We build low-voltage distribution boards that can be fed from two supplies, and our electricians change over by hand. We need a three-pole double-throw knife switch-disconnector with arc chutes, worked by a handle outside the cabinet.

1. It joins three common cables to supply I, to supply II or to neither. Off lies between the two, all three positions hold by themselves, and the supplies can never meet.
2. Ratings to IEC 60947-3: 690 V, 50 Hz, AC-21B and AC-22B, 400 A in open air, 315 A enclosed, short-time current 11 kA. It loses at most 40 W at 400 A.
3. When off, every break has at least 10 mm of air. Between phases and to earth: 8 mm clearance, 12.5 mm creepage.
4. It mounts indoors on a plate drilled for M6 at 200 mm along the shaft by 50 mm.
5. Cables up to 240 mm² have M10 lugs. Poles are 50 mm apart. Common cables come from above, the supplies from below in two rows 62 mm apart. Each terminal bears a 578 N cable pull. The earth lug is M8.
6. The handle's axis is 99.5 mm above the plate. The cabinet's side wall, left or right, is 1.5 mm sheet; its inner face lies 139 mm from the middle of the mounting pattern, give or take 1 mm. It has a 30 mm hole and three M5 screw holes on a 72 mm circle.
7. The handle comes off without tools, and only when off. Switching takes at most 200 N at mid-grip. The end positions bear 250 N anywhere on the grip.
8. The handle stays within 180 mm of its axis and 65 mm of the wall.
9. Room for the switch, without cables or handle: 240 mm along the shaft, 200 mm from the plate, 185 mm high.
10. Contacts can be inspected and greased without taking the switch apart.
11. Volume: 20,000 a year.

## Design

**Two supplies, one set of blades**

The safest way to keep two supplies apart is to have only one moving contact per pole. Two ordinary switches on one shaft would need six poles at 50 mm, or 300 mm, and I have 240. A blade hinged on the common terminal would fit, but its hinge would carry 400 A for life, and each pole would break at one place only.

I choose a double-ended blade pair that turns about an insulating rotor. The common terminal forks into two tongues above the shaft, and one throw terminal stands below on each side. Turned 45° one way, the blades bridge the common and the rear throw; 45° the other way, the common and the front throw. Level is off. There is no live pivot or braid, and each pole breaks twice in series.

The tongues' edges slope, so the blades first reach them about 26° from level. That leaves some 50° of travel in which nothing is connected. With 20 mm blades lying level, the nearest tongue is 12.7 mm away.

**Copper and contact force**

The terminals are 26 × 4 mm copper: 400 A / 104 mm² = 3.8 A/mm². The throw terminal narrows to 23 mm through the housing wall, which gives 4.3 A/mm². Each pair of 20 × 3 mm blades has 120 mm². Bars 3 mm thick would run at 5.1 A/mm² in the pads, so I stay with 4 mm. All are stamped, and the tongues get a lead-in on both faces.

Open blades rest 3 mm apart on the rotor's web. A 4 mm tongue lifts each by 0.5 mm against a stainless leaf spring. The bevels leave a 1.2 mm edge, so a pair may stand 0.9 mm off centre and still be caught. I aim for about 80 N at each blade end. With a friction coefficient of 0.2, twelve contacts at about 38 mm radius then hold 12 × 80 × 0.2 × 0.038 = 7 N·m. In a fault the two parallel currents pull the blades together on the tongue.

**A stack of four housings**

Two long half-shells would split every bearing, and terminals would have to pass through their walls. I slice the housing across the shaft instead: a plain end, two identical middles and a detent end, in compression-moulded BMC. Each seam lies at one face of the terminals, so their pockets are open to the seam and need no side cores. The common's flared flanks wedge in the top wall. The throw has a lug inside the bottom wall and a step outside it. At 578 N the lug sees 578 / (5 × 4) = 29 MPa in shear.

Two M5 studs clamp the stack between 2 mm steel brackets. They pass through the live region, the upper one through the common terminals, so each runs in a one-piece glass-epoxy tube. The tube ends 21 mm beyond the outer terminals. The brackets are bent in a progressive die and zinc plated, with open 7 mm slots on 200 × 50.

The rotor is three SMC segments, keyed by 12 mm dogs inside the bearing rings. Each has 0.2 mm of end play at either end, so it can settle to its own terminals. The mould opens along the blades, which forms their windows directly. The price is nearly 2° of play each way at each key.

**Holding off, and stopping at I and II**

A sintered, hardened cam sits on two flats of the rotor, in a 12.5 mm deep well behind one bracket. Two sprung rollers drop into its notches at off. Each presses with 62 N on a flank that lifts it 11.2 mm per radian: 2 × 62 × 11.2 = 1.4 N·m. At I and II the rollers still lie on a slope and push the cam's lugs against the walls of their channels.

I considered a snap mechanism. Spreading the blades takes an estimated 18 N·m through the last 19°, so its spring would have to store up to 6 J, which needs far more room than this well. The hand therefore drives the blades home, and switching speed depends on the hand.

**The arcs**

Each pole has a chute in front and one behind, ten steel plates in each. The blade tips swing through the plates' notches, five plates above level and five below, so each arc is drawn into steel, split and cooled. A lid closes the outer end; gas leaves above and below. Plates are blanked from soft 1.2 mm strip and staked into flat SMC cheeks. Spring clips on the outer plates snap behind the housing's sill, so a chute pulls off by hand.

**Through a wall that is never quite in place**

A die-cast zinc sleeve couples rotor to handle, with a cross socket in each end. It slides lengthwise, and the spindle's 22 mm tang can sit deeper or shallower, which takes up the 1 mm scatter. Outside the wall, a dished disc has a keyhole for the tang. In both, one arm is 2.5 mm shorter than the other. The keyhole lines up only at off; at I or II the tang's shoulders are caught behind the disc, by 4.5 mm at the long arm and 2 mm at the short one. A flat disc backs the wall inside. Rotor ends and brackets are alike, so the handle fits left or right.

The handle is bakelite moulded over a 4 × 15 mm S355 core, which is staked to an investment-cast spindle. With 250 N at the 160 mm tip, the core sees 250 × 147 / 150 mm³ = 245 MPa where it meets the hub, below its 355 MPa yield.

Rollers, studs, nuts, washers, earth bolt and rivets are bought.

**Building it**

The plain end lies on its bracket side with both tubes standing in it. A rotor segment goes in with one blade and spring, then three terminals, the second blade and spring, and the next housing. After three poles come cam, rollers, shoes and coil springs, then brackets, studs and nuts. The earth bolt and six chutes follow. Sleeve, discs and handle go on in the cabinet, with three M5 screws through the wall, and the M10 bolts are fitted with the cables.

**Check against the brief**

1. Positions and separation: met, with some 50° of open travel between supplies. Off is held by 1.4 N·m; the hold at I and II rests on estimated friction, to be tested.
2. Ratings: to be tested, above all breaking at 690 V, since there is no snap action. Loss is an estimated 35 W, also to be tested.
3. Open gap: 10 mm is not yet shown at the worst, though it is 12.7 mm when everything is in line. At the pole furthest from the cam, the play of two keys, of the cam and of the blades in their windows can add up to nearly 6°. With the play in the bearings that takes about 2.2 mm: 12.7 - 2.2 = 10.5 mm. The common can also drop 0.3 mm through the play round its tube, which leaves 10.2 mm, and it can tilt in its pocket. Tongues 1.5 mm longer would leave less than 9 mm, so all tips are cut back by that much, which costs about a tenth of the contact overlap. The tilt and the tolerances of mouldings and stampings must still be added up; if they take more than the last 0.2 mm, the tips must be cut back further or the pockets made closer. Then the gap at that pole must be measured, and the loss tested with these tongues. Clearance and creepage: met; the shortest path to earth I find is 16 mm, from the outer contact spring along the rotor to the cam. Between phases, the springs lie 50 - 2 × 8.3 = 33 mm apart.
4. Mounting: met, with 7 mm slots for M6 at 200 × 50 mm.
5. Lug positions and M8 earth point: met, with poles 50 mm apart, rows 2 × 31 = 62 mm apart and 10.5 mm holes for M10. Cable pull: 29 MPa in the throw's lug; the moulded walls and the upper tube need a pull test.
6. Wall and axis: met. The brackets put the axis at 99.5 mm, the 28 mm sleeve passes the 30 mm hole, and the discs' screw holes lie on 72 mm. The tang keeps about 15 mm in the sleeve at the worst.
7. Removal only at off: met. An even tang would also let the handle in turned half round, and it would then point up for the wrong supply. With one arm shorter, a handle turned half round is stopped by its neck about 5 mm short of its seat at the latest, where the keyhole keeps it from turning. The wall needs clear marking. On the opposite side wall the disc sits half a turn round, and the three screw holes must be drilled to suit. Hand force: 18 N·m / 0.12 m = 150 N, to be tested. End load: to be tested. At 40 N·m a rotor with 8 mm arms on its cross end would see about 40,000 × 8 / 6,827 = 47 MPa in shear, a lot for moulding compound. The arms are therefore 10 mm thick, which brings the cross down to about 40,000 × 10 / 12,667 = 32 MPa. With the handle at the plain end, the dogs carry this torque too, so the load test must be done with the handle at either end.
8. Handle: met, 160 mm from the axis and 55 mm from the wall.
9. Room: met, 216 × 175 × 164 mm over the rotor's ends, without the handle's sleeve.
10. Inspection: met at the front only. The rear chutes have 24 mm to the plate, too little to withdraw them, so the switch must come off its plate for those contacts. Your axis height leaves no cheap cure: can you accept that?
11. Volume: every made piece has a process that suits 20,000 a year; tooling is not costed.

The switch can't be released until the open gap is settled, the tests above are passed and you have answered on the rear contacts.

design.py (build123d, millimetres) builds the pieces and their assembly, and ends with product, the parts list, where each made piece names the folder of its shop programs. Its other words: bodies: what moves as one, the first standing still; joins: how the copies of a body hold; joints: a tree, each at 0 in the pose drawn; after: joints that move first; holds_by: the pair that keeps a setting, or hand, or load; stops: copies that meet at the end of a range; followers: pushed along until they touch; springs: their two ends; order: each copy with the way it comes from, and how far; show: about six seconds of the product at work; stands: false if it is held, hung or bolted down; mounted: what a wall, door or bench holds; comes_out: pulls right out; yearly: how many are made in a year; spec: the ratings, loads, sizes and flows of such a product; tools: tool points with their payload.

FILE: design.py
"""Three-pole double-throw knife switch-disconnector, 400 A, 690 V, drawn in position I."""
from math import asin, atan, atan2, cos, degrees, hypot, radians, sin, tan

from build123d import *

# Pieces are drawn with Z along the shaft, X toward the front and Y up, unless they say otherwise.
PITCH, THROW, DRAFT = 50, 45, 0.6
POSE = 40
POLES = (-PITCH, 0, PITCH)

# Terminals: pads for M10 bolts and cable lugs to 240 mm2
BAR_T, BAR_W, BAR_TIP, BOLT_HOLE, BOLT_EDGE, ROW = 4, 26, 82, 10.5, 13, 31
FLARE, SADDLE = 57, (11, 25)  # where the common widens round the stud, and its arch over the rotor
TONGUE_TIP, TONGUE_HEEL, STEP = 22.5, 30, 3  # the tips stay 10 mm clear of blades that lie nearly 6 degrees off level
BEVEL, BEVEL_ANGLE = 1.4, 25  # catches blades that stand 0.9 off centre
KEY_AT, KEY_W, KEY_L, STEP_AT = 38, 5, 6, 49  # a throw terminal's lug lies inside the wall and its step outside

# Housing
BODY, BODY_R, HALF_LENGTH, SEAM_EDGE = 97, 6, 86.5, 0.3
WINDOW_H, WINDOW_W, REBATE_W, REBATE_D = 62, 32, 47, 6
CHAMBER_X, CHAMBER_Y, CHAMBER_W = 72, 79, 40
RING_D, RING_GAP = 45, 22
STUD_AT, STUD_D, STUD_L, STUD_BOSS = 37, 5, 195, 16
TUBE_D, TUBE_BORE, TUBE_L = 10, 6, 146  # insulates a stud, with end play between the end sections
RUN, SEAT, CAST = 0.4, 0.3, 0.6  # play in a bearing, round a seated piece, and round the cast spindle
WELL_X, WELL_Y, WELL_D = 79, 85, 12.5  # hollow behind each bracket
SEAM = -BAR_T / 2  # seams lie at one face of the terminals
END = HALF_LENGTH - PITCH  # from an outer pole to its bracket
MIDDLE_PARTING, END_PARTING = PITCH / 2 - SEAM, END - WELL_D - 0.3

# Brackets: open slots for M6 on 200 x 50
SHEET, BRACKET_H, BRACKET_FRONT, PLATE, OVER_FEET, BEND_R = 2, 89.5, 47, 99.5, 212, 2
MOUNT_X, MOUNT_Z, SLOT = 200, 50, 7
SHAFT_HOLE, STUD_HOLE, EARTH_AT, EARTH_HOLE, EARTH_D, EARTH_L = 26, 5.5, 78, 8.5, 8, 20
STUD_WASHER, EARTH_WASHER = (5.1, 9.2, 1.2), (8.1, 14.8, 2)  # DIN 127 B: bore, outside, thick
STUD_NUT, EARTH_NUT, EARTH_HEAD = (8, 4.7), (13, 6.8), (13, 5.3)  # ISO 4032, ISO 4017: across flats, high

# Rotor, blades and their springs
DRUM_D, DRUM_END, CROSS_D, CROSS_ARM, CROSS_FROM, SHAFT_END = 36, 16, 24, 10, 42, 58
JOURNAL_D, DOG, BLADE_ROOM = 29, 12, 8.3
BLADE_L, BLADE_W, BLADE_T, BLADE_R = 90, 20, 3, 5
PEG_D, PEG_H = 5, 1.5
PEG_AT = (DRUM_D + PEG_D) / 2 + SEAT
WEB = 2 * PEG_H  # open blades rest on the web and on each other's pegs; a tongue lifts each by 0.5
LEAF_T, LEAF_W, LEAF_R, LEAF_FLAT, LEAF_SPAN, LEAF_TIP, LEAF_TIP_W = 0.8, 19, 4, 3, 18.7, 4, 3
LEAF_RISE = BLADE_ROOM - BAR_T / 2 - BLADE_T - LEAF_T
LEAF_ANGLE = degrees(atan(LEAF_RISE / (LEAF_SPAN - LEAF_FLAT)))
LEAF_ARM = hypot(LEAF_RISE, LEAF_SPAN - LEAF_FLAT) + LEAF_TIP

# Detent
CAM_T, CAM_ROOT, CAM_CREST, CAM_R, CAM_LUG = 12, 18, 24, 2, 28.5
GUIDE_ANGLE, GUIDE_W, GUIDE_END, ROLLER_D = 135, 28, 55.6, 12
SHOE_FLOOR, SHOE_WRAP, SPIGOT_D, SPIGOT_L = 3, 3, 7.4, 4
COIL_D, COIL_WIRE, COIL_TURNS, COIL_FREE = 11, 1.6, 6.5, 27
# The rollers sit at NOTCH_AT in a notch, at CREST_AT on a crest, and at ROLLER_AT as drawn.
FLANK = atan2(CAM_CREST * sin(radians(THROW / 2)), CAM_CREST * cos(radians(THROW / 2)) - CAM_ROOT)
NOTCH_AT, ROLLER_AT = ((CAM_ROOT * sin(FLANK) + ROLLER_D / 2) / sin(FLANK - radians(off)) for off in (0, THROW - POSE))
CREST_AT = CAM_CREST - CAM_R / sin(FLANK - radians(THROW / 2)) + CAM_R + ROLLER_D / 2
COIL_AT = ROLLER_AT + ROLLER_D / 2 + SHOE_FLOOR
COIL_L = GUIDE_END - COIL_AT

# Arc chutes
CHUTE_W, CHUTE_H, CHUTE_OUT, CHEEK_T, LID_IN = 30, 77, 75.5, 1.5, 1.6
CHEEK_KNEE, CHEEK_HORN = 34, 60
CHUTE_IN = CHUTE_W - 2 * CHEEK_T
LID_TABS, LID_TAB = (-30, 0, 30), 8
FAN, FAN_CENTRE, FAN_R = (5, 7.5, 10, 12.5, 15), -55, 82
SPLITTER_T, SPLITTER_L, NOTCH_W, NOTCH_L, NOTCH_APEX = 1.2, 38, 15, 17, 26
TABS, TAB_W, STAKE_W, STAKE_H = (9, 32), 3, 4.6, 0.5
RIVET_D, RIVET_HOLE, RIVET_HEAD, RIVETS = 2.5, 2.6, (4.4, 1.5), ((32, -8), (32, 8))
CLIP_T, CLIP_W, CLIP_R, FINGER_W, CLIP_BASE = 0.6, 26, 3.6, 5, 10
FINGER = ((11.6, 10), (7.2, 50), (6, -80))  # length, and the bend before it

# Sleeve, discs and handle
SLEEVE_D, SLEEVE_L, SLEEVE_WEB, FLUTE_AT, FLUTE_R, FLUTE_L, FLUTE_TIP = 28, 49, 3, 15, 4.1, 14, 8
DISC_D, DISC_T, DISC_AT, DISC_BORE, DISC_PCD, DISC_HOLE = 88, 1.2, 138, 29, 72, 5.5
DISH_FOOT, DISH_TOP, DISH_H, DISH_R = 47, 34, 6.5, 3
TANG_W, TANG_T, TANG_L, TANG_ANGLE, NECK_D, NECK_L, FLANGE_D, FLANGE_T = 23.6, 6, 22, 45, 14, 5.2, 30.6, 2
TANG_CUT = 2.5  # one arm of the tang and keyhole is shorter, so the handle fits one way only
STUB, STUB_COLLAR, STUB_HEAD, STUB_HEAD_H = 12, 18, 14, 1.2
CORE_T, CORE_W, CORE_EYE, CORE_L, CORE_Z, CORE_R = 4, 15, 25, 135, 3.5, 4
HUB_D, HUB_H, HANDLE_R, LEAN, KNEE, COLLAR = 31, 11.5, 160, 13, 15, 77
ARM = ((8, 20, 5, 5.8), (KNEE, 20, 4.8, 5.8), (COLLAR, 20, 5.4, 5.8), (COLLAR + 0.5, 22.5, 6.5, 7), (COLLAR + 3, 22.5, 6.5, 7),
       (COLLAR + 3.5, 20.5, 5.4, 5.8), (HANDLE_R + 1, 33, 10.5, 6))  # radius, width, depth inward and outward
ARM_Z, ARM_EDGE, POCKET_FLOOR = CORE_Z + CORE_T / 2, 0.8, 3.7
CORE_PINS, SIDE_PIN = ((48, 5), (104, 7)), (108, 2.5)  # radius and diameter of the pins that hold the core in the mould
GAP = 0.2  # end play at each end of each rotor segment
SLEEVE_AT = PITCH + CROSS_FROM + GAP / 2  # it floats 0.9 toward the spindle's neck, for the scatter in the wall's place
HUB_AT = DISC_AT + 2 * DISC_T + DISH_H + CAST / 2 + FLANGE_T

BOTTOM = (Align.CENTER, Align.CENTER, Align.MIN)


def level(z, way=1):
    return Plane((0, 0, z), x_dir=(1, 0, 0), z_dir=(0, 0, way))


def side(x, way):
    return Plane((x, 0, 0), x_dir=(0, 0, 1), z_dir=(way, 0, 0))


def slant(depth):
    return abs(depth) * tan(radians(DRAFT))


def polar(r, angle):
    return r * cos(radians(angle)), r * sin(radians(angle))


def about_x(corners):
    return [*corners, *[(x, -y, r) for x, y, r in corners[::-1] if y]]


def about_y(corners):
    return [*corners, *[(-x, y, r) for x, y, r in corners[::-1] if x]]


def outline(corners):
    """The face inside corners (x, y, radius)."""
    with BuildSketch() as face:
        points = [c[:2] for c in corners]
        with BuildLine():
            Polyline(points, close=True)
        make_face()
        for x, y, r in corners:
            if r:
                fillet(face.vertices().sort_by_distance((x, y, 0))[0], r)
    return face.sketch


def strip(points, thickness, radius):
    """The edge view of bent strip, from the corners of its middle line."""
    with BuildSketch() as face:
        with BuildLine():
            middle = FilletPolyline(points, radius=radius + thickness / 2)
        add(Face(middle.wire().offset_2d(thickness / 2, side=Side.LEFT)))
        add(Face(middle.wire().offset_2d(thickness / 2, side=Side.RIGHT)))
    return face.sketch


def cored_hole(x, y, d, parting, faces):
    """A hole that widens from the parting toward each face."""
    for face in faces:
        with Locations(level(parting, 1 if face > parting else -1) * Pos(x, y)):
            Cone(d / 2, d / 2 + slant(face - parting), abs(face - parting), align=BOTTOM, mode=Mode.SUBTRACT)


def run_out(edge):
    a, b = map(Vector, edge)
    past = (b - a).normalized() * BAR_T
    return a - past, b + past


def bevel_tongue(edge):
    """The lead-in on both faces of a tongue; the metal lies left of the edge."""
    a, b = run_out(edge)
    along = (b - a).normalized()
    with BuildSketch(Plane(a, x_dir=(-along.Y, along.X, 0), z_dir=along)) as wedges:
        for face, way in ((0, 1), (BAR_T, -1)):
            Polygon((0, face), (BEVEL / tan(radians(BEVEL_ANGLE)), face), (0, face + way * BEVEL), align=None)
    extrude(wedges.sketch, (b - a).length, dir=along, mode=Mode.SUBTRACT)


INNER, OUTER = ROW - BAR_W / 2, ROW + BAR_W / 2
COMMON = about_y([(BAR_W / 2, BAR_TIP, 2), (BAR_W / 2, FLARE, 2), (OUTER - STEP, TONGUE_HEEL, 3), (INNER, TONGUE_TIP, 4), (*SADDLE, 6)])
COMMON_EDGES = [(COMMON[k + 1][:2], COMMON[k][:2]) for k in (2, 6)]
THROW_BAR = [(INNER, -BAR_TIP, 2), (OUTER, -BAR_TIP, 2), (OUTER, -STEP_AT, 1), (OUTER - STEP, -STEP_AT, 1),
             (OUTER - STEP, -TONGUE_HEEL, 3), (INNER, -TONGUE_TIP, 4),
             (INNER, KEY_W / 2 - KEY_AT, 1), (INNER - KEY_L, KEY_W / 2 - KEY_AT, 1), (INNER - KEY_L, -KEY_W / 2 - KEY_AT, 1), (INNER, -KEY_W / 2 - KEY_AT, 1)]
THROW_EDGES = [((OUTER - STEP, -TONGUE_HEEL), (INNER, -TONGUE_TIP))]
COMMON_HOLES = [(0, BAR_TIP - BOLT_EDGE, BOLT_HOLE), (0, STUD_AT, TUBE_D + SEAT)]
THROW_HOLES = [(ROW, BOLT_EDGE - BAR_TIP, BOLT_HOLE)]


def terminal(corners, holes, edges):
    with BuildPart() as bar:
        extrude(outline(corners), BAR_T)
        for x, y, d in holes:
            with Locations((x, y)):
                Hole(d / 2)
        for edge in edges:
            bevel_tongue(edge)
    return bar.part


def make_common_terminal():
    return terminal(COMMON, COMMON_HOLES, COMMON_EDGES)


def make_throw_terminal():
    return terminal(THROW_BAR, THROW_HOLES, THROW_EDGES)


def housing(faces, parting, chambers):
    """A section between two faces, with half a chamber for each (pole, way)."""
    with BuildPart() as body:
        for face in faces:
            with BuildSketch(level(parting, 1 if face > parting else -1)):
                RectangleRounded(BODY, BODY, BODY_R)
            extrude(amount=abs(face - parting), taper=DRAFT)
        chamfer([e for k in (0, -1) for e in body.faces().sort_by(Axis.Z)[k].edges()], SEAM_EDGE)
        for pole, way in chambers:
            seam, floor = level(pole + SEAM, way), level(pole + way * CHAMBER_W / 2, -way)
            with BuildSketch(seam):
                RectangleRounded(CHAMBER_X, CHAMBER_Y, 3)
            extrude(amount=CHAMBER_W / 2 - way * SEAM, taper=DRAFT, mode=Mode.SUBTRACT)
            with BuildSketch(seam):  # windows for the chutes
                Rectangle(2 * BODY, WINDOW_H)
            extrude(amount=WINDOW_W / 2 - way * SEAM, taper=DRAFT, mode=Mode.SUBTRACT)
            with BuildSketch(seam), GridLocations(BODY, 0, 2, 1):
                Rectangle(2 * REBATE_D, WINDOW_H)
            extrude(amount=REBATE_W / 2 - way * SEAM, taper=DRAFT, mode=Mode.SUBTRACT)
            with BuildSketch(floor), GridLocations(0, 2 * STUD_AT, 1, 2):  # bosses round the studs
                Circle(STUD_BOSS / 2)
            extrude(amount=CHAMBER_W / 2 - way * SEAM, taper=DRAFT)
            with BuildSketch(floor):  # bearing ring
                Circle(RING_D / 2)
            extrude(amount=(CHAMBER_W - RING_GAP) / 2, taper=DRAFT)
            if way > 0:  # pockets of the three terminals
                for corners in (COMMON, THROW_BAR, [(-x, y, r) for x, y, r in THROW_BAR]):
                    with BuildSketch(seam):
                        add(outline(corners))
                        offset(amount=SEAT)
                    extrude(amount=BAR_T + 0.05, taper=DRAFT, mode=Mode.SUBTRACT)
    return body.part


def make_middle_housing():
    with BuildPart() as body:
        add(housing((0, PITCH), MIDDLE_PARTING, [(-SEAM, 1), (PITCH - SEAM, -1)]))
        for y, d in ((0, DRUM_D + RUN), (STUD_AT, TUBE_D + SEAT), (-STUD_AT, TUBE_D + SEAT)):
            cored_hole(0, y, d, MIDDLE_PARTING, (0, PITCH))
    return body.part


def end_housing(way, guides):
    """An end section; its pole lies at z = 0."""
    faces, parting = (SEAM, way * END), way * END_PARTING
    with BuildPart() as body:
        add(housing(faces, parting, [(0, way)]))
        mouth, floor = level(way * END, -way), level(way * (END - WELL_D), way)
        with BuildSketch(mouth):
            RectangleRounded(WELL_X, WELL_Y, BODY_R)
        extrude(amount=WELL_D, taper=DRAFT, mode=Mode.SUBTRACT)
        with BuildSketch(floor), GridLocations(0, 2 * STUD_AT, 1, 2):
            Circle(STUD_BOSS / 2 - 0.5)
        extrude(amount=WELL_D, taper=DRAFT)
        if guides:  # channels for the rollers; their outer sides are the stops at I and II
            with BuildSketch(floor):
                Rectangle(2 * BODY, GUIDE_W, rotation=GUIDE_ANGLE)
                Rectangle(WELL_X + 2, WELL_Y + 2, mode=Mode.INTERSECT)
            extrude(amount=WELL_D, taper=DRAFT)
            cored_hole(0, 0, 2 * CAM_CREST, END - WELL_D, (END,))
            with BuildSketch(mouth):
                Rectangle(2 * GUIDE_END + slant(WELL_D), ROLLER_D + SEAT + 2 * slant(WELL_D), rotation=-GUIDE_ANGLE)
            extrude(amount=WELL_D, taper=DRAFT, mode=Mode.SUBTRACT)
        cored_hole(0, 0, DRUM_D + RUN, way * (DRUM_END + GAP), faces[:1])
        cored_hole(0, 0, JOURNAL_D + RUN, parting, faces)
        for y in (STUD_AT, -STUD_AT):  # the tube ends in the floor, so the nut clamps through a solid boss
            cored_hole(0, y, TUBE_D + SEAT, parting, faces[:1])
            cored_hole(0, y, STUD_HOLE, parting, faces[1:])
    return body.part


def make_plain_end():
    return end_housing(-1, guides=False)


def make_detent_end():
    return end_housing(1, guides=True)


FOOT = OVER_FEET / 2 - HALF_LENGTH
BRACKET_HOLES = [(0, 0, SHAFT_HOLE), (0, STUD_AT, STUD_HOLE), (0, -STUD_AT, STUD_HOLE), (-EARTH_AT, 0, EARTH_HOLE)]


def make_bracket():
    with BuildPart() as bracket:
        with BuildSketch(Plane.XZ):
            add(strip([(BRACKET_FRONT, SHEET / 2), (SHEET / 2 - PLATE, SHEET / 2), (SHEET / 2 - PLATE, FOOT)], SHEET, BEND_R))
        extrude(amount=BRACKET_H / 2, both=True)
        fillet(bracket.edges().filter_by(Axis.Z).group_by(Axis.X)[-1], BODY_R)
        fillet(bracket.edges().filter_by(Axis.X).group_by(Axis.Z)[-1], SHEET)
        for x, y, d in BRACKET_HOLES:
            with Locations((x, y)):
                Hole(d / 2)
        with BuildSketch(Plane.YZ.offset(-PLATE)), Locations((0, FOOT)), GridLocations(MOUNT_Z, 0, 2, 1):
            SlotCenterToCenter(OVER_FEET - MOUNT_X, SLOT, rotation=90)
        extrude(amount=SHEET, mode=Mode.SUBTRACT)
    return bracket.part


def make_tube():
    with BuildPart() as tube:
        Cylinder(TUBE_D / 2, TUBE_L)
        Hole(TUBE_BORE / 2)
    return tube.part


def across(z0, z1, y0, y1, x=0):
    """Cuts a pocket in from both sides of a rotor, of this size at +-x and wider outward."""
    depth = DRUM_D / 2 + 1 - x
    for way in (1, -1):
        with BuildSketch(side(way * (x + depth), -way)) as mouth, Locations(((z0 + z1) / 2, way * (y0 + y1) / 2)):
            Rectangle(z1 - z0 + 2 * slant(depth), y1 - y0 + 2 * slant(depth))
        extrude(mouth.sketch, depth, taper=DRAFT, mode=Mode.SUBTRACT)


def drum(steps):
    """A rotor's body from (radius, z), with a window for each blade. Its shoulders lean, for draft."""
    with BuildPart() as rotor:
        with BuildSketch(Plane.XZ):
            Polygon(*steps, align=None)
        revolve(axis=Axis.Z)
        for z0, z1 in ((WEB / 2, BLADE_ROOM), (-BLADE_ROOM, -WEB / 2)):
            across(z0, z1, -(BLADE_W + SEAT) / 2, (BLADE_W + SEAT) / 2)
    return rotor.part


def make_middle_rotor():
    # The rotor is three segments, keyed by dogs inside the bearing rings
    r, tip = DRUM_D / 2, PITCH - DRUM_END - GAP
    with BuildPart() as rotor:
        add(drum([(0, -tip), (r, 0.5 - tip), (r, tip - 0.5), (0, tip)]))
        for z0, z1 in ((DRUM_END, PITCH), (-PITCH, -DRUM_END)):  # a dog at each end
            across(z0, z1, DOG / 2, DRUM_D)
            across(z0, z1, -DRUM_D, -DOG / 2)
    return rotor.part


def make_outer_rotor():
    r, journal, cross, tip = DRUM_D / 2, JOURNAL_D / 2, CROSS_D / 2, PITCH - DRUM_END - GAP
    with BuildPart() as rotor:
        add(drum([(0, -tip), (r, 0.5 - tip), (r, DRUM_END - 0.1), (journal, DRUM_END), (journal, END - 1.1), (cross, END - 1),
                  (cross, SHAFT_END - 1.3), (cross - 1, SHAFT_END - 0.3), (0, SHAFT_END)]))
        across(-PITCH, -DRUM_END, -(DOG + SEAT) / 2, (DOG + SEAT) / 2)  # slot for the dog
        across(DRUM_END - 2, END - 3, -4, 4, x=3)  # cored out
        with Locations((0, 0, END - WELL_D - 0.7)), GridLocations(CROSS_D + 10, 0, 2, 1):  # flats for the cam
            Box(10, DRUM_D, WELL_D, align=BOTTOM, mode=Mode.SUBTRACT)
        across(CROSS_FROM, SHAFT_END + 1, CROSS_ARM / 2, CROSS_D, x=CROSS_ARM / 2)
        across(CROSS_FROM, SHAFT_END + 1, -CROSS_D, -CROSS_ARM / 2, x=CROSS_ARM / 2)
    return rotor.part


BLADE = about_x(about_y([(BLADE_L / 2, BLADE_W / 2, BLADE_R)]))


def make_blade():
    with BuildPart() as blade:
        extrude(outline(BLADE), BLADE_T)
        with GridLocations(2 * PEG_AT, 0, 2, 1):  # half-sheared: pegs for the rotor's web, pits for the spring
            Cylinder(PEG_D / 2, BLADE_T + PEG_H, align=BOTTOM)
            Cylinder(PEG_D / 2, PEG_H, align=BOTTOM, mode=Mode.SUBTRACT)
    return blade.part


def make_contact_spring():
    reach, rise = polar(LEAF_ARM, LEAF_ANGLE)
    half = [(LEAF_FLAT, LEAF_T / 2), (LEAF_FLAT + reach, LEAF_T / 2 + rise)]
    with BuildPart() as leaf:
        with BuildSketch(Plane.XZ):
            add(strip([(-x, z) for x, z in half[::-1]] + half, LEAF_T, LEAF_R))
        extrude(amount=LEAF_W / 2, both=True)
        with GridLocations(2 * (LEAF_SPAN + LEAF_TIP), LEAF_W + LEAF_TIP_W, 2, 2):
            Box(2 * LEAF_TIP, LEAF_W, LEAF_W, mode=Mode.SUBTRACT)
    return leaf.part


def make_cam():
    """A notch for each roller at 0. At I and II the rollers stay on the slope, and press the lugs on their stops."""
    def lug(r):
        return polar(r, THROW + degrees(asin(GUIDE_W / 2 / r)))

    quarter = [(CAM_ROOT, 0, CAM_R), (*polar(CAM_CREST, THROW / 2), CAM_R), (*polar(CAM_ROOT, THROW), CAM_R),
               (*lug(CAM_CREST - 1.2), 1), (*lug(CAM_LUG), 0.5), (0, CAM_LUG + 0.5, 20)]
    with BuildPart() as cam:
        extrude(outline(about_x(about_y(quarter))), CAM_T)
        with BuildSketch():
            Circle((JOURNAL_D + SEAT) / 2)
            Rectangle(CROSS_D + SEAT, DRUM_D, rotation=-GUIDE_ANGLE, mode=Mode.INTERSECT)
        extrude(amount=CAM_T, mode=Mode.SUBTRACT)
    return cam.part


def make_roller():
    with BuildPart() as roller:
        Cylinder(ROLLER_D / 2, CAM_T)
        chamfer(roller.edges().filter_by(GeomType.CIRCLE), 0.4)
    return roller.part


def make_shoe():
    """Z points from the roller to the spring, which sits on z = 0."""
    with BuildPart() as shoe:
        with BuildSketch(level(0, -1)):
            Rectangle(ROLLER_D, CAM_T)
        extrude(amount=SHOE_FLOOR + SHOE_WRAP, taper=DRAFT)
        with Locations((0, 0, -SHOE_FLOOR - ROLLER_D / 2)):
            Cylinder(ROLLER_D / 2, 2 * CAM_T, rotation=(90, 0, 0), mode=Mode.SUBTRACT)
        Cone(SPIGOT_D / 2, SPIGOT_D / 2 - 0.3, SPIGOT_L, align=BOTTOM)
        Cone(1.6, 1.8, SPIGOT_L, align=BOTTOM, mode=Mode.SUBTRACT)
    return shoe.part


def make_detent_spring():
    with BuildPart() as coil:
        Cylinder(COIL_D / 2, COIL_L, align=BOTTOM)
        Hole(COIL_D / 2 - COIL_WIRE)
    return coil.part


SILL, HOLLOW = (WINDOW_H - RUN) / 2, RING_D / 2 + 1
CHEEK = about_x([(CHUTE_OUT, CHUTE_H / 2, 0.8), (BODY / 2, CHUTE_H / 2, 0.8), (BODY / 2, SILL, 0), (CHEEK_KNEE, SILL - 1, 20),
                 (*polar(HOLLOW + 0.4, CHEEK_HORN), 0.8), (HOLLOW / cos(radians(50)), 0, HOLLOW)])
LID_AT = CHUTE_OUT - LID_IN - CHEEK_T / 2
CHEEK_SLOTS = [(Pos(FAN_CENTRE, 0) * Rot(0, 0, way * angle) * Pos(FAN_R + tab, 0), TAB_W + SEAT, SPLITTER_T + SEAT)
               for angle in FAN for way in (1, -1) for tab in TABS] + [(Pos(LID_AT, y), CHEEK_T + SEAT, LID_TAB + SEAT) for y in LID_TABS]


def make_cheek():
    with BuildPart() as cheek:
        with BuildSketch():
            add(outline(CHEEK))
            for place, length, width in CHEEK_SLOTS:
                with Locations(place):
                    Rectangle(length, width, mode=Mode.SUBTRACT)
        extrude(amount=CHEEK_T)
    return cheek.part


def tabbed(places, width, tip):
    """Corners of the tabs along the edge of a plate that stands between the cheeks."""
    edge = CHUTE_IN / 2
    return [(x + way * width / 2, y, 0) for x in places[::-1] for way, y in ((1, edge), (1, tip), (-1, tip), (-1, edge))]


LID = about_x([(CHUTE_H / 2 - 0.5, CHUTE_IN / 2, 0.8), *tabbed(LID_TABS, LID_TAB, CHUTE_W / 2), (0.5 - CHUTE_H / 2, CHUTE_IN / 2, 0.8)])


def make_lid():
    with BuildPart() as lid:
        extrude(outline(LID), CHEEK_T)
    return lid.part


def splitter_outline(staked):
    """Before staking, the metal of each head is a longer tab."""
    tip = CHUTE_W / 2 + (0 if staked else STAKE_H * STAKE_W / TAB_W)
    return about_x([(SPLITTER_L, CHUTE_IN / 2, 1), *tabbed(TABS, TAB_W, tip), (0, CHUTE_IN / 2, 2.5), (0, NOTCH_W / 2, 2.5),
                    (NOTCH_L, NOTCH_W / 2, 4), (NOTCH_APEX, 0, 2)])


def make_splitter(holes=(), staked=True):
    """X points away from the shaft, Y along it."""
    with BuildPart() as plate:
        with BuildSketch():
            add(outline(splitter_outline(staked)))
            if staked:
                with Locations([(x, way * (CHUTE_W + STAKE_H) / 2) for x in TABS for way in (1, -1)]):
                    Rectangle(STAKE_W, STAKE_H)
            for hole in holes:
                with Locations(hole):
                    Circle(RIVET_HOLE / 2, mode=Mode.SUBTRACT)
        extrude(amount=SPLITTER_T)
    return plate.part


def make_end_splitter(staked=True):
    return make_splitter(RIVETS, staked)


CLIP_END = SPLITTER_L - 1
CLIP_FORK = CLIP_END - CLIP_BASE + 1.5


def make_clip():
    """Drawn on its splitter's face; the fingers' humps snap behind the window's sill."""
    points, heading = [Vector(CLIP_END, CLIP_T / 2), Vector(CLIP_END - CLIP_BASE, CLIP_T / 2)], 180
    for length, bend in FINGER:
        heading -= bend
        points.append(points[-1] + Vector(polar(length, heading)))
    with BuildPart() as clip:
        with BuildSketch(Plane.XZ):
            add(strip(points, CLIP_T, CLIP_R))
        extrude(amount=CLIP_W / 2, both=True)
        fillet(clip.edges().filter_by(Axis.Z).group_by(Axis.X)[-1], 1)
        with BuildSketch(), Locations((CLIP_FORK, 0)):
            RectangleRounded(SPLITTER_L, CLIP_W - 2 * FINGER_W, 1, align=(Align.MAX, Align.CENTER))
        extrude(amount=CLIP_W, mode=Mode.SUBTRACT)
        with Locations(*RIVETS):
            Hole(RIVET_HOLE / 2)
    return clip.part


def make_rivet():
    grip, (head, high) = SPLITTER_T + CLIP_T, RIVET_HEAD
    with BuildPart() as rivet:
        with BuildSketch(Plane.XZ):
            with BuildLine():
                Polyline((head / 2, 0), (RIVET_D / 2, 0), (RIVET_D / 2, -grip), (head / 2, -grip))
                TangentArc((0, high), (head / 2, 0), tangent=(1, 0))
                TangentArc((0, -grip - high), (head / 2, -grip), tangent=(1, 0))
                Line((0, high), (0, -grip - high))
            make_face()
        revolve(axis=Axis.Z)
    return rivet.part


def make_sleeve():
    """A cross socket in each end, one for the rotor and one for the tang."""
    half = SLEEVE_L / 2
    depth = half - SLEEVE_WEB / 2
    with BuildPart() as sleeve:
        for way, arm, turn, flute in ((-1, CROSS_ARM + SEAT, 0, FLUTE_R - 1), (1, TANG_T + RUN, TANG_ANGLE, FLUTE_R)):
            with Locations(level(0, way)):
                Cone(SLEEVE_D / 2 + slant(half), SLEEVE_D / 2, half, align=BOTTOM)
            mouth = level(way * half, -way) * Rot(0, 0, turn)
            for deep in (0, depth):
                with BuildSketch(mouth * Pos(0, 0, deep)) as socket:
                    for angle in (0, 90):
                        Rectangle(SLEEVE_D, arm + 2 * slant(depth - deep), rotation=angle)
                    fillet([v for v in socket.vertices() if hypot(v.X, v.Y) < arm], 2)
                    Circle((CROSS_D + SEAT) / 2 + slant(depth - deep), mode=Mode.INTERSECT)
            loft(ruled=True, mode=Mode.SUBTRACT)
            with Locations(mouth), PolarLocations(FLUTE_AT, 4, 45):  # flutes that run out to a point
                Cone(flute, flute - 0.4, FLUTE_L, align=BOTTOM, mode=Mode.SUBTRACT)
                with Locations((0, 0, FLUTE_L)):
                    Cone(flute - 0.4, 0, FLUTE_TIP, align=BOTTOM, mode=Mode.SUBTRACT)
    return sleeve.part


DISC_HOLES = [polar(DISC_PCD / 2, 20 + 120 * k) for k in range(3)]  # for screws in the cabinet's wall


def make_flat_disc():
    with BuildPart() as disc:
        Cylinder(DISC_D / 2, DISC_T, align=BOTTOM)
        Hole(DISC_BORE / 2)
        with Locations(DISC_HOLES):
            Hole(DISC_HOLE / 2)
    return disc.part


def dish(rim):
    middle = DISC_T / 2
    with BuildPart() as form:
        with BuildSketch(Plane.XZ):
            add(strip([(0, DISH_H + middle), (DISH_TOP / 2, DISH_H + middle), (DISH_FOOT / 2, middle), (rim, middle)], DISC_T, DISH_R))
        revolve(axis=Axis.Z)
    return form.part


KEYHOLE_D, KEYHOLE_L, KEYHOLE_W = NECK_D + CAST, TANG_W + 1, TANG_T + CAST


def make_dished_disc():
    with BuildPart() as disc:
        add(dish(DISC_D / 2))
        with BuildSketch():  # the tang passes this keyhole only at 0
            Circle(KEYHOLE_D / 2)
            with Locations(polar(TANG_CUT / 2, TANG_ANGLE)):
                Rectangle(KEYHOLE_L - TANG_CUT, KEYHOLE_W, rotation=TANG_ANGLE)
        extrude(amount=2 * DISH_H, mode=Mode.SUBTRACT)
        with Locations(DISC_HOLES):
            Hole(DISC_HOLE / 2)
    return disc.part


def make_spindle(staked=True):
    """Drawn with its tang along X; the handle's hub sits on z = 0."""
    stub, head = (STUB, STUB_HEAD) if staked else (STUB - CAST, STUB - CAST)  # staking swells the stub in its hole
    with BuildPart() as spindle:
        with Locations(level(0, -1)):
            Cylinder(FLANGE_D / 2, FLANGE_T, align=BOTTOM)
            Cylinder(NECK_D / 2, FLANGE_T + NECK_L, align=BOTTOM)
        with BuildSketch(level(-FLANGE_T - DISC_T - CAST, -1)):
            Circle(TANG_W / 2)
            with Locations((TANG_CUT / 2, 0)):
                Rectangle(TANG_W - TANG_CUT, TANG_T, mode=Mode.INTERSECT)
        extrude(amount=TANG_L)
        chamfer(spindle.faces().sort_by(Axis.Z)[0].edges(), 1)
        fillet(spindle.edges().filter_by(Axis.X).filter_by_position(Axis.Z, -FLANGE_T - NECK_L - 0.1, -FLANGE_T - NECK_L + 0.1), 0.6)
        Cylinder(STUB_COLLAR / 2, CORE_Z, align=BOTTOM)
        fillet([e for e in spindle.edges().filter_by(GeomType.CIRCLE) if abs(e.radius - STUB_COLLAR / 2) < 0.01 and e.center().Z < 1], 1)
        with Locations(Location((0, 0, CORE_Z), -TANG_ANGLE)):
            Box(stub, stub, CORE_T, align=BOTTOM)
            with Locations((0, 0, CORE_T)):
                Box(head, head, (STUB_HEAD_H * STUB_HEAD ** 2 + CORE_T * (STUB ** 2 - stub ** 2)) / head ** 2, align=BOTTOM)
    return spindle.part


def arm_z(r):
    return ARM_Z + max(r - KNEE, 0) * tan(radians(LEAN))


def core_outline(end):
    return about_x([(end, CORE_W / 2, 2), (KNEE - 2, CORE_W / 2, 2), (CORE_EYE / 4, CORE_EYE / 2, 5), (-CORE_EYE / 2, CORE_EYE / 2, CORE_EYE / 2 - 0.5)])


def make_handle_core():
    with BuildPart() as core:
        with BuildSketch(Plane.XZ):
            add(strip([(r, arm_z(r)) for r in (-CORE_EYE, KNEE, CORE_L)], CORE_T, CORE_R))
        extrude(amount=CORE_EYE, both=True)
        extrude(outline(core_outline(HANDLE_R)), HANDLE_R, mode=Mode.INTERSECT)
        fillet(core.edges().filter_by(Axis((0, 0, 0), leaning(0).z_dir)).group_by(Axis.X)[-1], 2)
        Box(STUB, STUB, HANDLE_R, mode=Mode.SUBTRACT)
    return core.part


def leaning(offset):
    return Plane((KNEE, 0, ARM_Z + offset)).rotated((0, -LEAN, 0))


def side_pins(length):
    r, d = SIDE_PIN
    return [Solid.make_cone(d / 2, d / 2 + slant(length), length, Plane((r, way * CORE_W / 2, arm_z(r)), z_dir=(0, way, 0))) for way in (1, -1)]


def handle_body():
    tip, r = arm_z(HANDLE_R), HUB_D / 2
    with BuildPart() as handle:
        for x, width, inward, outward in ARM:
            half = [(width / 2 - 2 * slant(z), arm_z(x) + z, ARM_EDGE if z else 0) for z in (-inward, 0, outward)]
            with BuildSketch(Plane.YZ.offset(x)):
                add(outline(about_y(half)))
        loft(ruled=True)
        with BuildSketch(Plane.XZ):  # the tip is an arc about the shaft
            Polygon((0, -tip), (HANDLE_R - 4 * slant(tip), -tip), (HANDLE_R, tip), (HANDLE_R - 2 * slant(tip), 2 * tip), (0, 2 * tip), align=None)
        revolve(axis=Axis.Z, mode=Mode.INTERSECT)
        with BuildSketch(Plane.XZ):  # hub
            add(outline([(0, 0, 0), (r - 0.15, 0, 0), (r, ARM_Z, 0), (r - 0.15, HUB_H, 0.6), (0, HUB_H + 0.8, 0)]))
        revolve(axis=Axis.Z)
        with BuildPart(mode=Mode.SUBTRACT):  # pockets in the inner face
            with BuildSketch():
                with Locations(((KNEE + COLLAR) / 2, 0)):
                    RectangleRounded(COLLAR - KNEE - 10, CORE_W - 1, 6)
                add(outline(about_x([(HANDLE_R - 3, 13.5, 4), (COLLAR + 8, 7.8, 6)])))
            extrude(amount=tip, taper=DRAFT)
            split(bisect_by=leaning(-POCKET_FLOOR), keep=Keep.BOTTOM)
        with BuildPart(mode=Mode.SUBTRACT):  # left by the pins that hold the core
            for x, d in CORE_PINS:
                with Locations((x, 0)):
                    Cone(d / 2 + slant(tip), d / 2, tip, align=BOTTOM)
            split(bisect_by=leaning(-CORE_T / 2 / cos(radians(LEAN))), keep=Keep.BOTTOM)
    return handle.part


def handle_insert():
    return [make_handle_core(), Rot(0, 0, TANG_ANGLE) * make_spindle()]


def make_handle():
    with BuildPart() as handle:
        add(handle_body())
        for room in handle_insert() + side_pins(CORE_W):
            add(room, mode=Mode.SUBTRACT)
    return handle.part


def hexagon(flats, high):
    with BuildPart() as head:
        Cylinder(0.58 * flats, high, align=BOTTOM)
        chamfer(head.edges().filter_by(GeomType.CIRCLE), 0.075 * flats)
        with BuildSketch():
            RegularPolygon(flats / 2, 6, major_radius=False)
        extrude(amount=high, mode=Mode.INTERSECT)
    return head.part


def make_nut(d, size):
    with BuildPart() as nut:
        add(hexagon(*size))
        Hole(d / 2)
    return nut.part


def rod(d, length):
    with BuildPart() as shank:
        with Locations(level(0, -1)):
            Cylinder(d / 2, length, align=BOTTOM)
        chamfer(shank.faces().sort_by(Axis.Z)[0].edges(), 0.6)
    return shank.part


def make_earth_bolt():
    with BuildPart() as bolt:
        add([hexagon(*EARTH_HEAD), rod(EARTH_D, EARTH_L)])
    return bolt.part


def make_spring_washer(bore, d, t):
    with BuildPart() as washer:
        Cylinder(d / 2, t, align=BOTTOM)
        Hole(bore / 2)
        with Locations(Location((d / 2, 0, t / 2), (30, 0, 0))):  # the slanting split
            Box(d / 2 + 1, 0.4, 4 * t, mode=Mode.SUBTRACT)
    return washer.part


SHAFT = Pos(0, 0, BAR_TIP) * Location(Plane.YZ)
ROTOR = SHAFT * Rot(0, 0, POSE)
OVER = Rot(180, 0, 0)
ENDS = [SHAFT * turn * Pos(0, 0, HALF_LENGTH) for turn in (Rot(), OVER)]
NUTS = [end * Pos(0, y, SHEET) for end in ENDS for y in (STUD_AT, -STUD_AT)]
BLADES = [ROTOR * Pos(0, 0, z) * turn for z in POLES for turn in (Rot(), OVER)]
GUIDES = [SHAFT * Pos(0, 0, HALF_LENGTH - WELL_D / 2) * Rot(0, 0, GUIDE_ANGLE + a) for a in (0, 180)]
CHUTES = [SHAFT * Rot(0, 0, a) * Pos(0, 0, z) for a in (180, 0) for z in POLES]
HUB = ROTOR * Pos(0, 0, HUB_AT)


def fans(angles):
    return [chute * turn * Pos(FAN_CENTRE, 0) * Rot(0, 0, a) * Rot(-90, 0, 0) * Pos(FAN_R, 0, -SPLITTER_T / 2)
            for chute in CHUTES for turn in (Rot(), OVER) for a in angles]


CLIPS = [place * Pos(0, 0, SPLITTER_T) for place in fans(FAN[-1:])]

if __name__ == "__main__":
    middle, bracket, tube, common, throw = make_middle_housing(), make_bracket(), make_tube(), make_common_terminal(), make_throw_terminal()
    outer_rotor, blade, leaf, roller, shoe, coil = make_outer_rotor(), make_blade(), make_contact_spring(), make_roller(), make_shoe(), make_detent_spring()
    cheek, lid, plate, end_plate, clip, rivet = make_cheek(), make_lid(), make_splitter(), make_end_splitter(), make_clip(), make_rivet()
    stud, washer, nut = rod(STUD_D, STUD_L), make_spring_washer(*STUD_WASHER), make_nut(STUD_D, STUD_NUT)
    assembly = Compound(children=[
        SHAFT * Pos(0, 0, -PITCH) * make_plain_end(),  # Plain end-1
        *[SHAFT * Pos(0, 0, z + SEAM) * middle for z in POLES[:2]],  # Middle housing
        SHAFT * Pos(0, 0, PITCH) * make_detent_end(),  # Detent end-1
        *[end * bracket for end in ENDS],  # Bracket
        *[SHAFT * Pos(0, y) * tube for y in (STUD_AT, -STUD_AT)],  # Tube
        *[SHAFT * Pos(0, y, STUD_L / 2) * stud for y in (STUD_AT, -STUD_AT)],  # Stud
        *[place * washer for place in NUTS],  # Spring washer
        *[place * Pos(0, 0, STUD_WASHER[2]) * nut for place in NUTS],  # Stud nut
        ENDS[1] * Pos(-EARTH_AT, 0, SHEET) * make_earth_bolt(),  # Earth bolt-1
        ENDS[1] * Pos(-EARTH_AT, 0) * OVER * make_spring_washer(*EARTH_WASHER),  # Earth washer-1
        ENDS[1] * Pos(-EARTH_AT, 0, -EARTH_WASHER[2]) * Rot(180, 0, 20) * make_nut(EARTH_D, EARTH_NUT),  # Earth nut-1
        *[SHAFT * Pos(0, 0, z + SEAM) * common for z in POLES],  # Common terminal
        *[SHAFT * Pos(0, 0, z) * Rot(0, a, 0) * Pos(0, 0, SEAM) * throw for z in POLES for a in (180, 0)],  # Throw terminal
        *[ROTOR * turn * Pos(0, 0, PITCH) * outer_rotor for turn in (OVER, Rot())],  # Outer rotor
        ROTOR * make_middle_rotor(),  # Middle rotor-1
        *[place * Pos(0, 0, SEAM - BLADE_T) * blade for place in BLADES],  # Blade
        *[place * Pos(0, 0, -BLADE_ROOM) * leaf for place in BLADES],  # Contact spring
        GUIDES[0] * Rot(0, 0, POSE) * Pos(0, 0, -CAM_T / 2) * make_cam(),  # Cam-1
        *[guide * Pos(ROLLER_AT, 0) * roller for guide in GUIDES],  # Roller
        *[guide * Pos(COIL_AT, 0) * Rot(0, 90, 0) * Rot(0, 0, 90) * shoe for guide in GUIDES],  # Shoe
        *[guide * Pos(COIL_AT, 0) * Rot(0, 90, 0) * coil for guide in GUIDES],  # Detent spring
        *[chute * Pos(0, 0, z) * cheek for chute in CHUTES for z in (-CHUTE_W / 2, CHUTE_IN / 2)],  # Cheek
        *[chute * Location(Plane.YZ.offset(LID_AT - CHEEK_T / 2)) * lid for chute in CHUTES],  # Lid
        *[place * plate for place in fans(FAN[:-1])],  # Splitter
        *[place * end_plate for place in fans(FAN[-1:])],  # End splitter
        *[place * clip for place in CLIPS],  # Clip
        *[place * Pos(x, y, CLIP_T) * rivet for place in CLIPS for x, y in RIVETS],  # Rivet
        ROTOR * Pos(0, 0, SLEEVE_AT + SLEEVE_L / 2) * make_sleeve(),  # Sleeve-1
        SHAFT * Pos(0, 0, DISC_AT) * make_flat_disc(),  # Flat disc-1
        SHAFT * Pos(0, 0, DISC_AT + DISC_T) * make_dished_disc(),  # Dished disc-1
        HUB * Rot(0, 0, TANG_ANGLE) * make_spindle(),  # Spindle-1
        HUB * make_handle_core(),  # Handle core-1
        HUB * make_handle(),  # Handle-1
    ])


def made(name, material, finish, **more):
    return name, {"folder": name.lower().replace(" ", "_"), "material": material, "finish": finish, **more}


def copies(name, last, first=1):
    return [f"{name}-{k}" for k in range(first, last + 1)]


def put(names, way=None, travel=None, **more):
    return {"put": names if isinstance(names, list) else [names], **({"from": list(way), "travel": travel} if travel else {}), **more}


def at(place):
    return list(place.position)


LEFT, RIGHT = (-1, 0, 0), (1, 0, 0)
AT_I, AT_0, AT_II = THROW - POSE, -POSE, -THROW - POSE
ALONG_BLADE = ROTOR.x_axis.direction
ROTORS = ("Outer rotor-1", "Middle rotor-1", "Outer rotor-2")
SECTIONS = ("Plain end-1", "Middle housing-1", "Middle housing-2", "Detent end-1")


def pole_steps(k):
    """A blade slides through its window and drops its pegs over the web; its spring follows."""
    first, second = ([put(f"Blade-{2 * k + n}", path=[[x * PEG_H, 0, 0], list(ALONG_BLADE * BLADE_L)]), put(f"Contact spring-{2 * k + n}", ALONG_BLADE, 70)]
                     for n, x in ((1, -1), (2, 1)))
    terminals = [f"Common terminal-{k + 1}", *copies("Throw terminal", 2 * k + 2, 2 * k + 1)]
    return [{"group": f"pole {k + 1}", "steps": [put(ROTORS[k]), *first]}, put(f"@pole {k + 1}", RIGHT, 200),
            put(terminals, RIGHT, 200), *second, put(SECTIONS[k + 1], RIGHT, 200)]


def chute_steps(k):
    pair, steps = (2 * k + 1, 2 * k + 2), []
    for n in pair:
        normal = CLIPS[n - 1].z_axis.direction
        steps.append({"group": f"clip {n}", "steps": [put(f"End splitter-{n}"), put(f"Clip-{n}", normal, 10), put(copies("Rivet", 2 * n, 2 * n - 1), normal, 10)]})
    plates = [put(f"Cheek-{pair[0]}"), put(copies("Splitter", 8 * k + 8, 8 * k + 1) + [f"Lid-{k + 1}"], RIGHT, 10),
              *[put(f"@clip {n}", RIGHT, 10) for n in pair], put(f"Cheek-{pair[1]}", RIGHT, 10)]
    return [*steps, {"group": f"chute {k + 1}", "steps": plates}, put(f"@chute {k + 1}", CHUTES[k].x_axis.direction, 45)]


product = {
    "name": "Three-pole double-throw knife switch-disconnector, 400 A",
    "yearly": 20000,
    "pieces": dict([
        *[made(name, "BMC", "#f0cc9a plastic") for name in ("Plain end", "Middle housing", "Detent end")],
        *[made(name, "SMC", "#ece9dc plastic") for name in ("Outer rotor", "Middle rotor")],
        *[made(name, "copper ETP", "silver") for name in ("Common terminal", "Throw terminal")],
        *[made(name, "steel DC01", "zinc steel") for name in ("Bracket", "Flat disc", "Dished disc")],
        *[made(name, "steel DC01", "zinc steel", set=True) for name in ("Splitter", "End splitter")],
        *[made(name, "SMC", "black plastic") for name in ("Cheek", "Lid")],
        *[made(name, "stainless spring steel 301", "stainless steel", flexible=True) for name in ("Clip", "Contact spring")],
        made("Blade", "copper ETP", "copper"),
        made("Tube", "filament-wound GRP", "#b9b27a plastic"),
        made("Cam", "sintered steel", "blackened steel"),
        made("Shoe", "PA6-GF30", "black plastic"),
        made("Detent spring", "spring steel", "steel"),
        made("Sleeve", "zinc", "chrome"),
        made("Spindle", "case-hardening steel 16MnCr5", "zinc steel", set=True),
        made("Handle core", "structural steel S355", "steel"),
        made("Handle", "bakelite", "black plastic"),
        ("Roller", {"bought": "hardened bearing roller 12 x 12, DIN 5402", "material": "bearing steel 100Cr6", "finish": "steel", "grams": 10.6}),
        *[(name, {"bought": f"spring lock washer M{d}, DIN 127 B", "material": "spring steel", "finish": "zinc steel", "grams": grams})
          for name, d, grams in (("Spring washer", STUD_D, 0.4), ("Earth washer", EARTH_D, 1.6))],
        *[(name, {"bought": size, "finish": "zinc steel"}) for name, size in (
            ("Stud", f"ROD M5x{STUD_L}"), ("Stud nut", "ISO4032 M5"), ("Earth bolt", f"ISO4017 M8x{EARTH_L}"), ("Earth nut", "ISO4032 M8"), ("Rivet", f"RIVET {RIVET_D}x{SPLITTER_T + CLIP_T:g}"))],
    ]),
    "bodies": {  # the rotor's segments have 2 degrees of play in their dogs, and the blades float on their springs
        "frame": [*SECTIONS],
        "rotor": [*ROTORS, *copies("Blade", 6), *copies("Contact spring", 6), "Cam-1", "Sleeve-1"],
        "handle": ["Handle-1", "Handle core-1", "Spindle-1"],
        **{f"detent {n}": [f"Roller-{n}", f"Shoe-{n}"] for n in (1, 2)},
    },
    "joins": [
        *[[f"Contact spring-{n}", f"Blade-{n}", "snap"] for n in range(1, 7)],
        *[[f"{name}-{each * k + n + 1}", f"Cheek-{2 * k + c}", "stake"] for name, each in (("Splitter", 8), ("End splitter", 2))
          for k in range(6) for n in range(each) for c in (1, 2)],
        *[[f"Clip-{n + 1}", SECTIONS[n // 2 % 3 + s], "snap"] for n in range(12) for s in (0, 1)],
        ["Spindle-1", "Handle core-1", "stake"], ["Handle-1", "Handle core-1", "overmould"], ["Handle-1", "Spindle-1", "overmould"],
    ],
    "joints": [
        {"name": "switch", "type": "hinge", "on": "frame", "moves": "rotor", "at": at(SHAFT), "axis": RIGHT, "range": [AT_II, AT_I], "holds_by": ["Roller-1", "Cam-1"]},
        {"name": "withdraw", "type": "slide", "on": "rotor", "moves": "handle", "at": at(HUB), "axis": RIGHT, "range": [0, 30],
         "after": {"switch": AT_0}, "comes_out": True},
        *[{"name": f"detent {n}", "type": "slide", "on": "frame", "moves": f"detent {n}", "at": at(guide * Pos(ROLLER_AT, 0)),
           "axis": list(guide.x_axis.direction), "range": [NOTCH_AT - ROLLER_AT, CREST_AT - ROLLER_AT]} for n, guide in enumerate(GUIDES, 1)],
    ],
    "stops": [{"joint": "switch", "at": end, "between": ["Cam-1", "Detent end-1"]} for end in (AT_I, AT_II)],
    "followers": [{"joint": f"detent {n}", "between": [f"Roller-{n}", "Cam-1"], "toward": -1} for n in (1, 2)],
    "springs": [{"copy": f"Detent spring-{n}", "from": ["frame", at(guide * Pos(GUIDE_END, 0))], "to": [f"detent {n}", at(guide * Pos(COIL_AT, 0))]}
                for n, guide in enumerate(GUIDES, 1)],
    "order": [
        put("Plain end-1"), put(copies("Tube", 2), RIGHT, 40), *[step for k in range(3) for step in pole_steps(k)],
        put("Cam-1", RIGHT, 40),
        *[put(copies(name, 2), RIGHT, 40) for name in ("Roller", "Shoe", "Detent spring")],
        put("Bracket-1", RIGHT, 30), put("Bracket-2", LEFT, 30), put(copies("Stud", 2), RIGHT, 210),
        *[put(copies(name, last, last - 1), way, 20) for last, way in ((2, RIGHT), (4, LEFT)) for name in ("Spring washer", "Stud nut")],
        put("Earth bolt-1", LEFT, 25), put("Earth washer-1", RIGHT, 20), put("Earth nut-1", RIGHT, 20),
        *[step for k in range(6) for step in chute_steps(k)],
        put("Sleeve-1", RIGHT, 20), put("Flat disc-1", RIGHT, 20),
        # The handle is moulded round its core. On site both discs are screwed to the wall first, and the handle goes in at 0
        {"group": "handle", "steps": [put("Handle core-1"), put("Spindle-1", LEFT, 15), put("Handle-1", RIGHT, 20),
                                      put("Dished disc-1", LEFT, 30, turn={"at": at(SHAFT), "axis": RIGHT, "angle": POSE})]},
        put("@handle", RIGHT, 30),
    ],
    "show": [{"move": {joint: to}, "seconds": 1} for joint, to in (
        ("switch", AT_0), ("switch", AT_II), ("switch", AT_0), ("withdraw", 30), ("withdraw", 0), ("switch", AT_I))],
    "stands": False,
    "mounted": ["Bracket-1", "Bracket-2", "Flat disc-1", "Dished disc-1"],  # on site the cabinet's wall lies between the discs
    "spec": {
        "volts": 690, "amps": 400, "hz": 50, "ka": 11, "watts_lost": 35, "grams": 4000, "size": [305, None, None],
        "work": [{"drive": "switch", "by": "hand", "out": "switch", "travel": 2 * THROW, "newtons": 18000}],  # N mm, as the tongues spread the blades
        "loads": [{"joint": "switch", "newtons": 250},  # a hand, and the pull test for a cable of 240 mm2
                  {"on": "Throw terminal-1", "newtons": 578, "way": [0, 0, -1]}, {"on": "Common terminal-1", "newtons": 578, "way": [0, 0, 1]}],
        "swap": {"pull": RIGHT, "grip": "Handle-1", "release": "switch", "live": False, "tools": False},
        # The nine M10 bolt sets are packed loose, and fitted with the cables
        "mates": [*[[f"Common terminal-{k + 1}", "lug M10", [x + SEAM, 0, 2 * BAR_TIP - BOLT_EDGE], LEFT] for k, x in enumerate(POLES)],
                  *[[f"Throw terminal-{2 * k + n}", "lug M10", [x + SEAM, y, BOLT_EDGE], LEFT] for k, x in enumerate(POLES) for n, y in ((1, -ROW), (2, ROW))],
                  *[[name, f"holes {MOUNT_Z}"] for name in copies("Bracket", 2)], ["Earth bolt-1", "stud M8"], ["Flat disc-1", f"PCD {DISC_PCD}"]],
    },
}
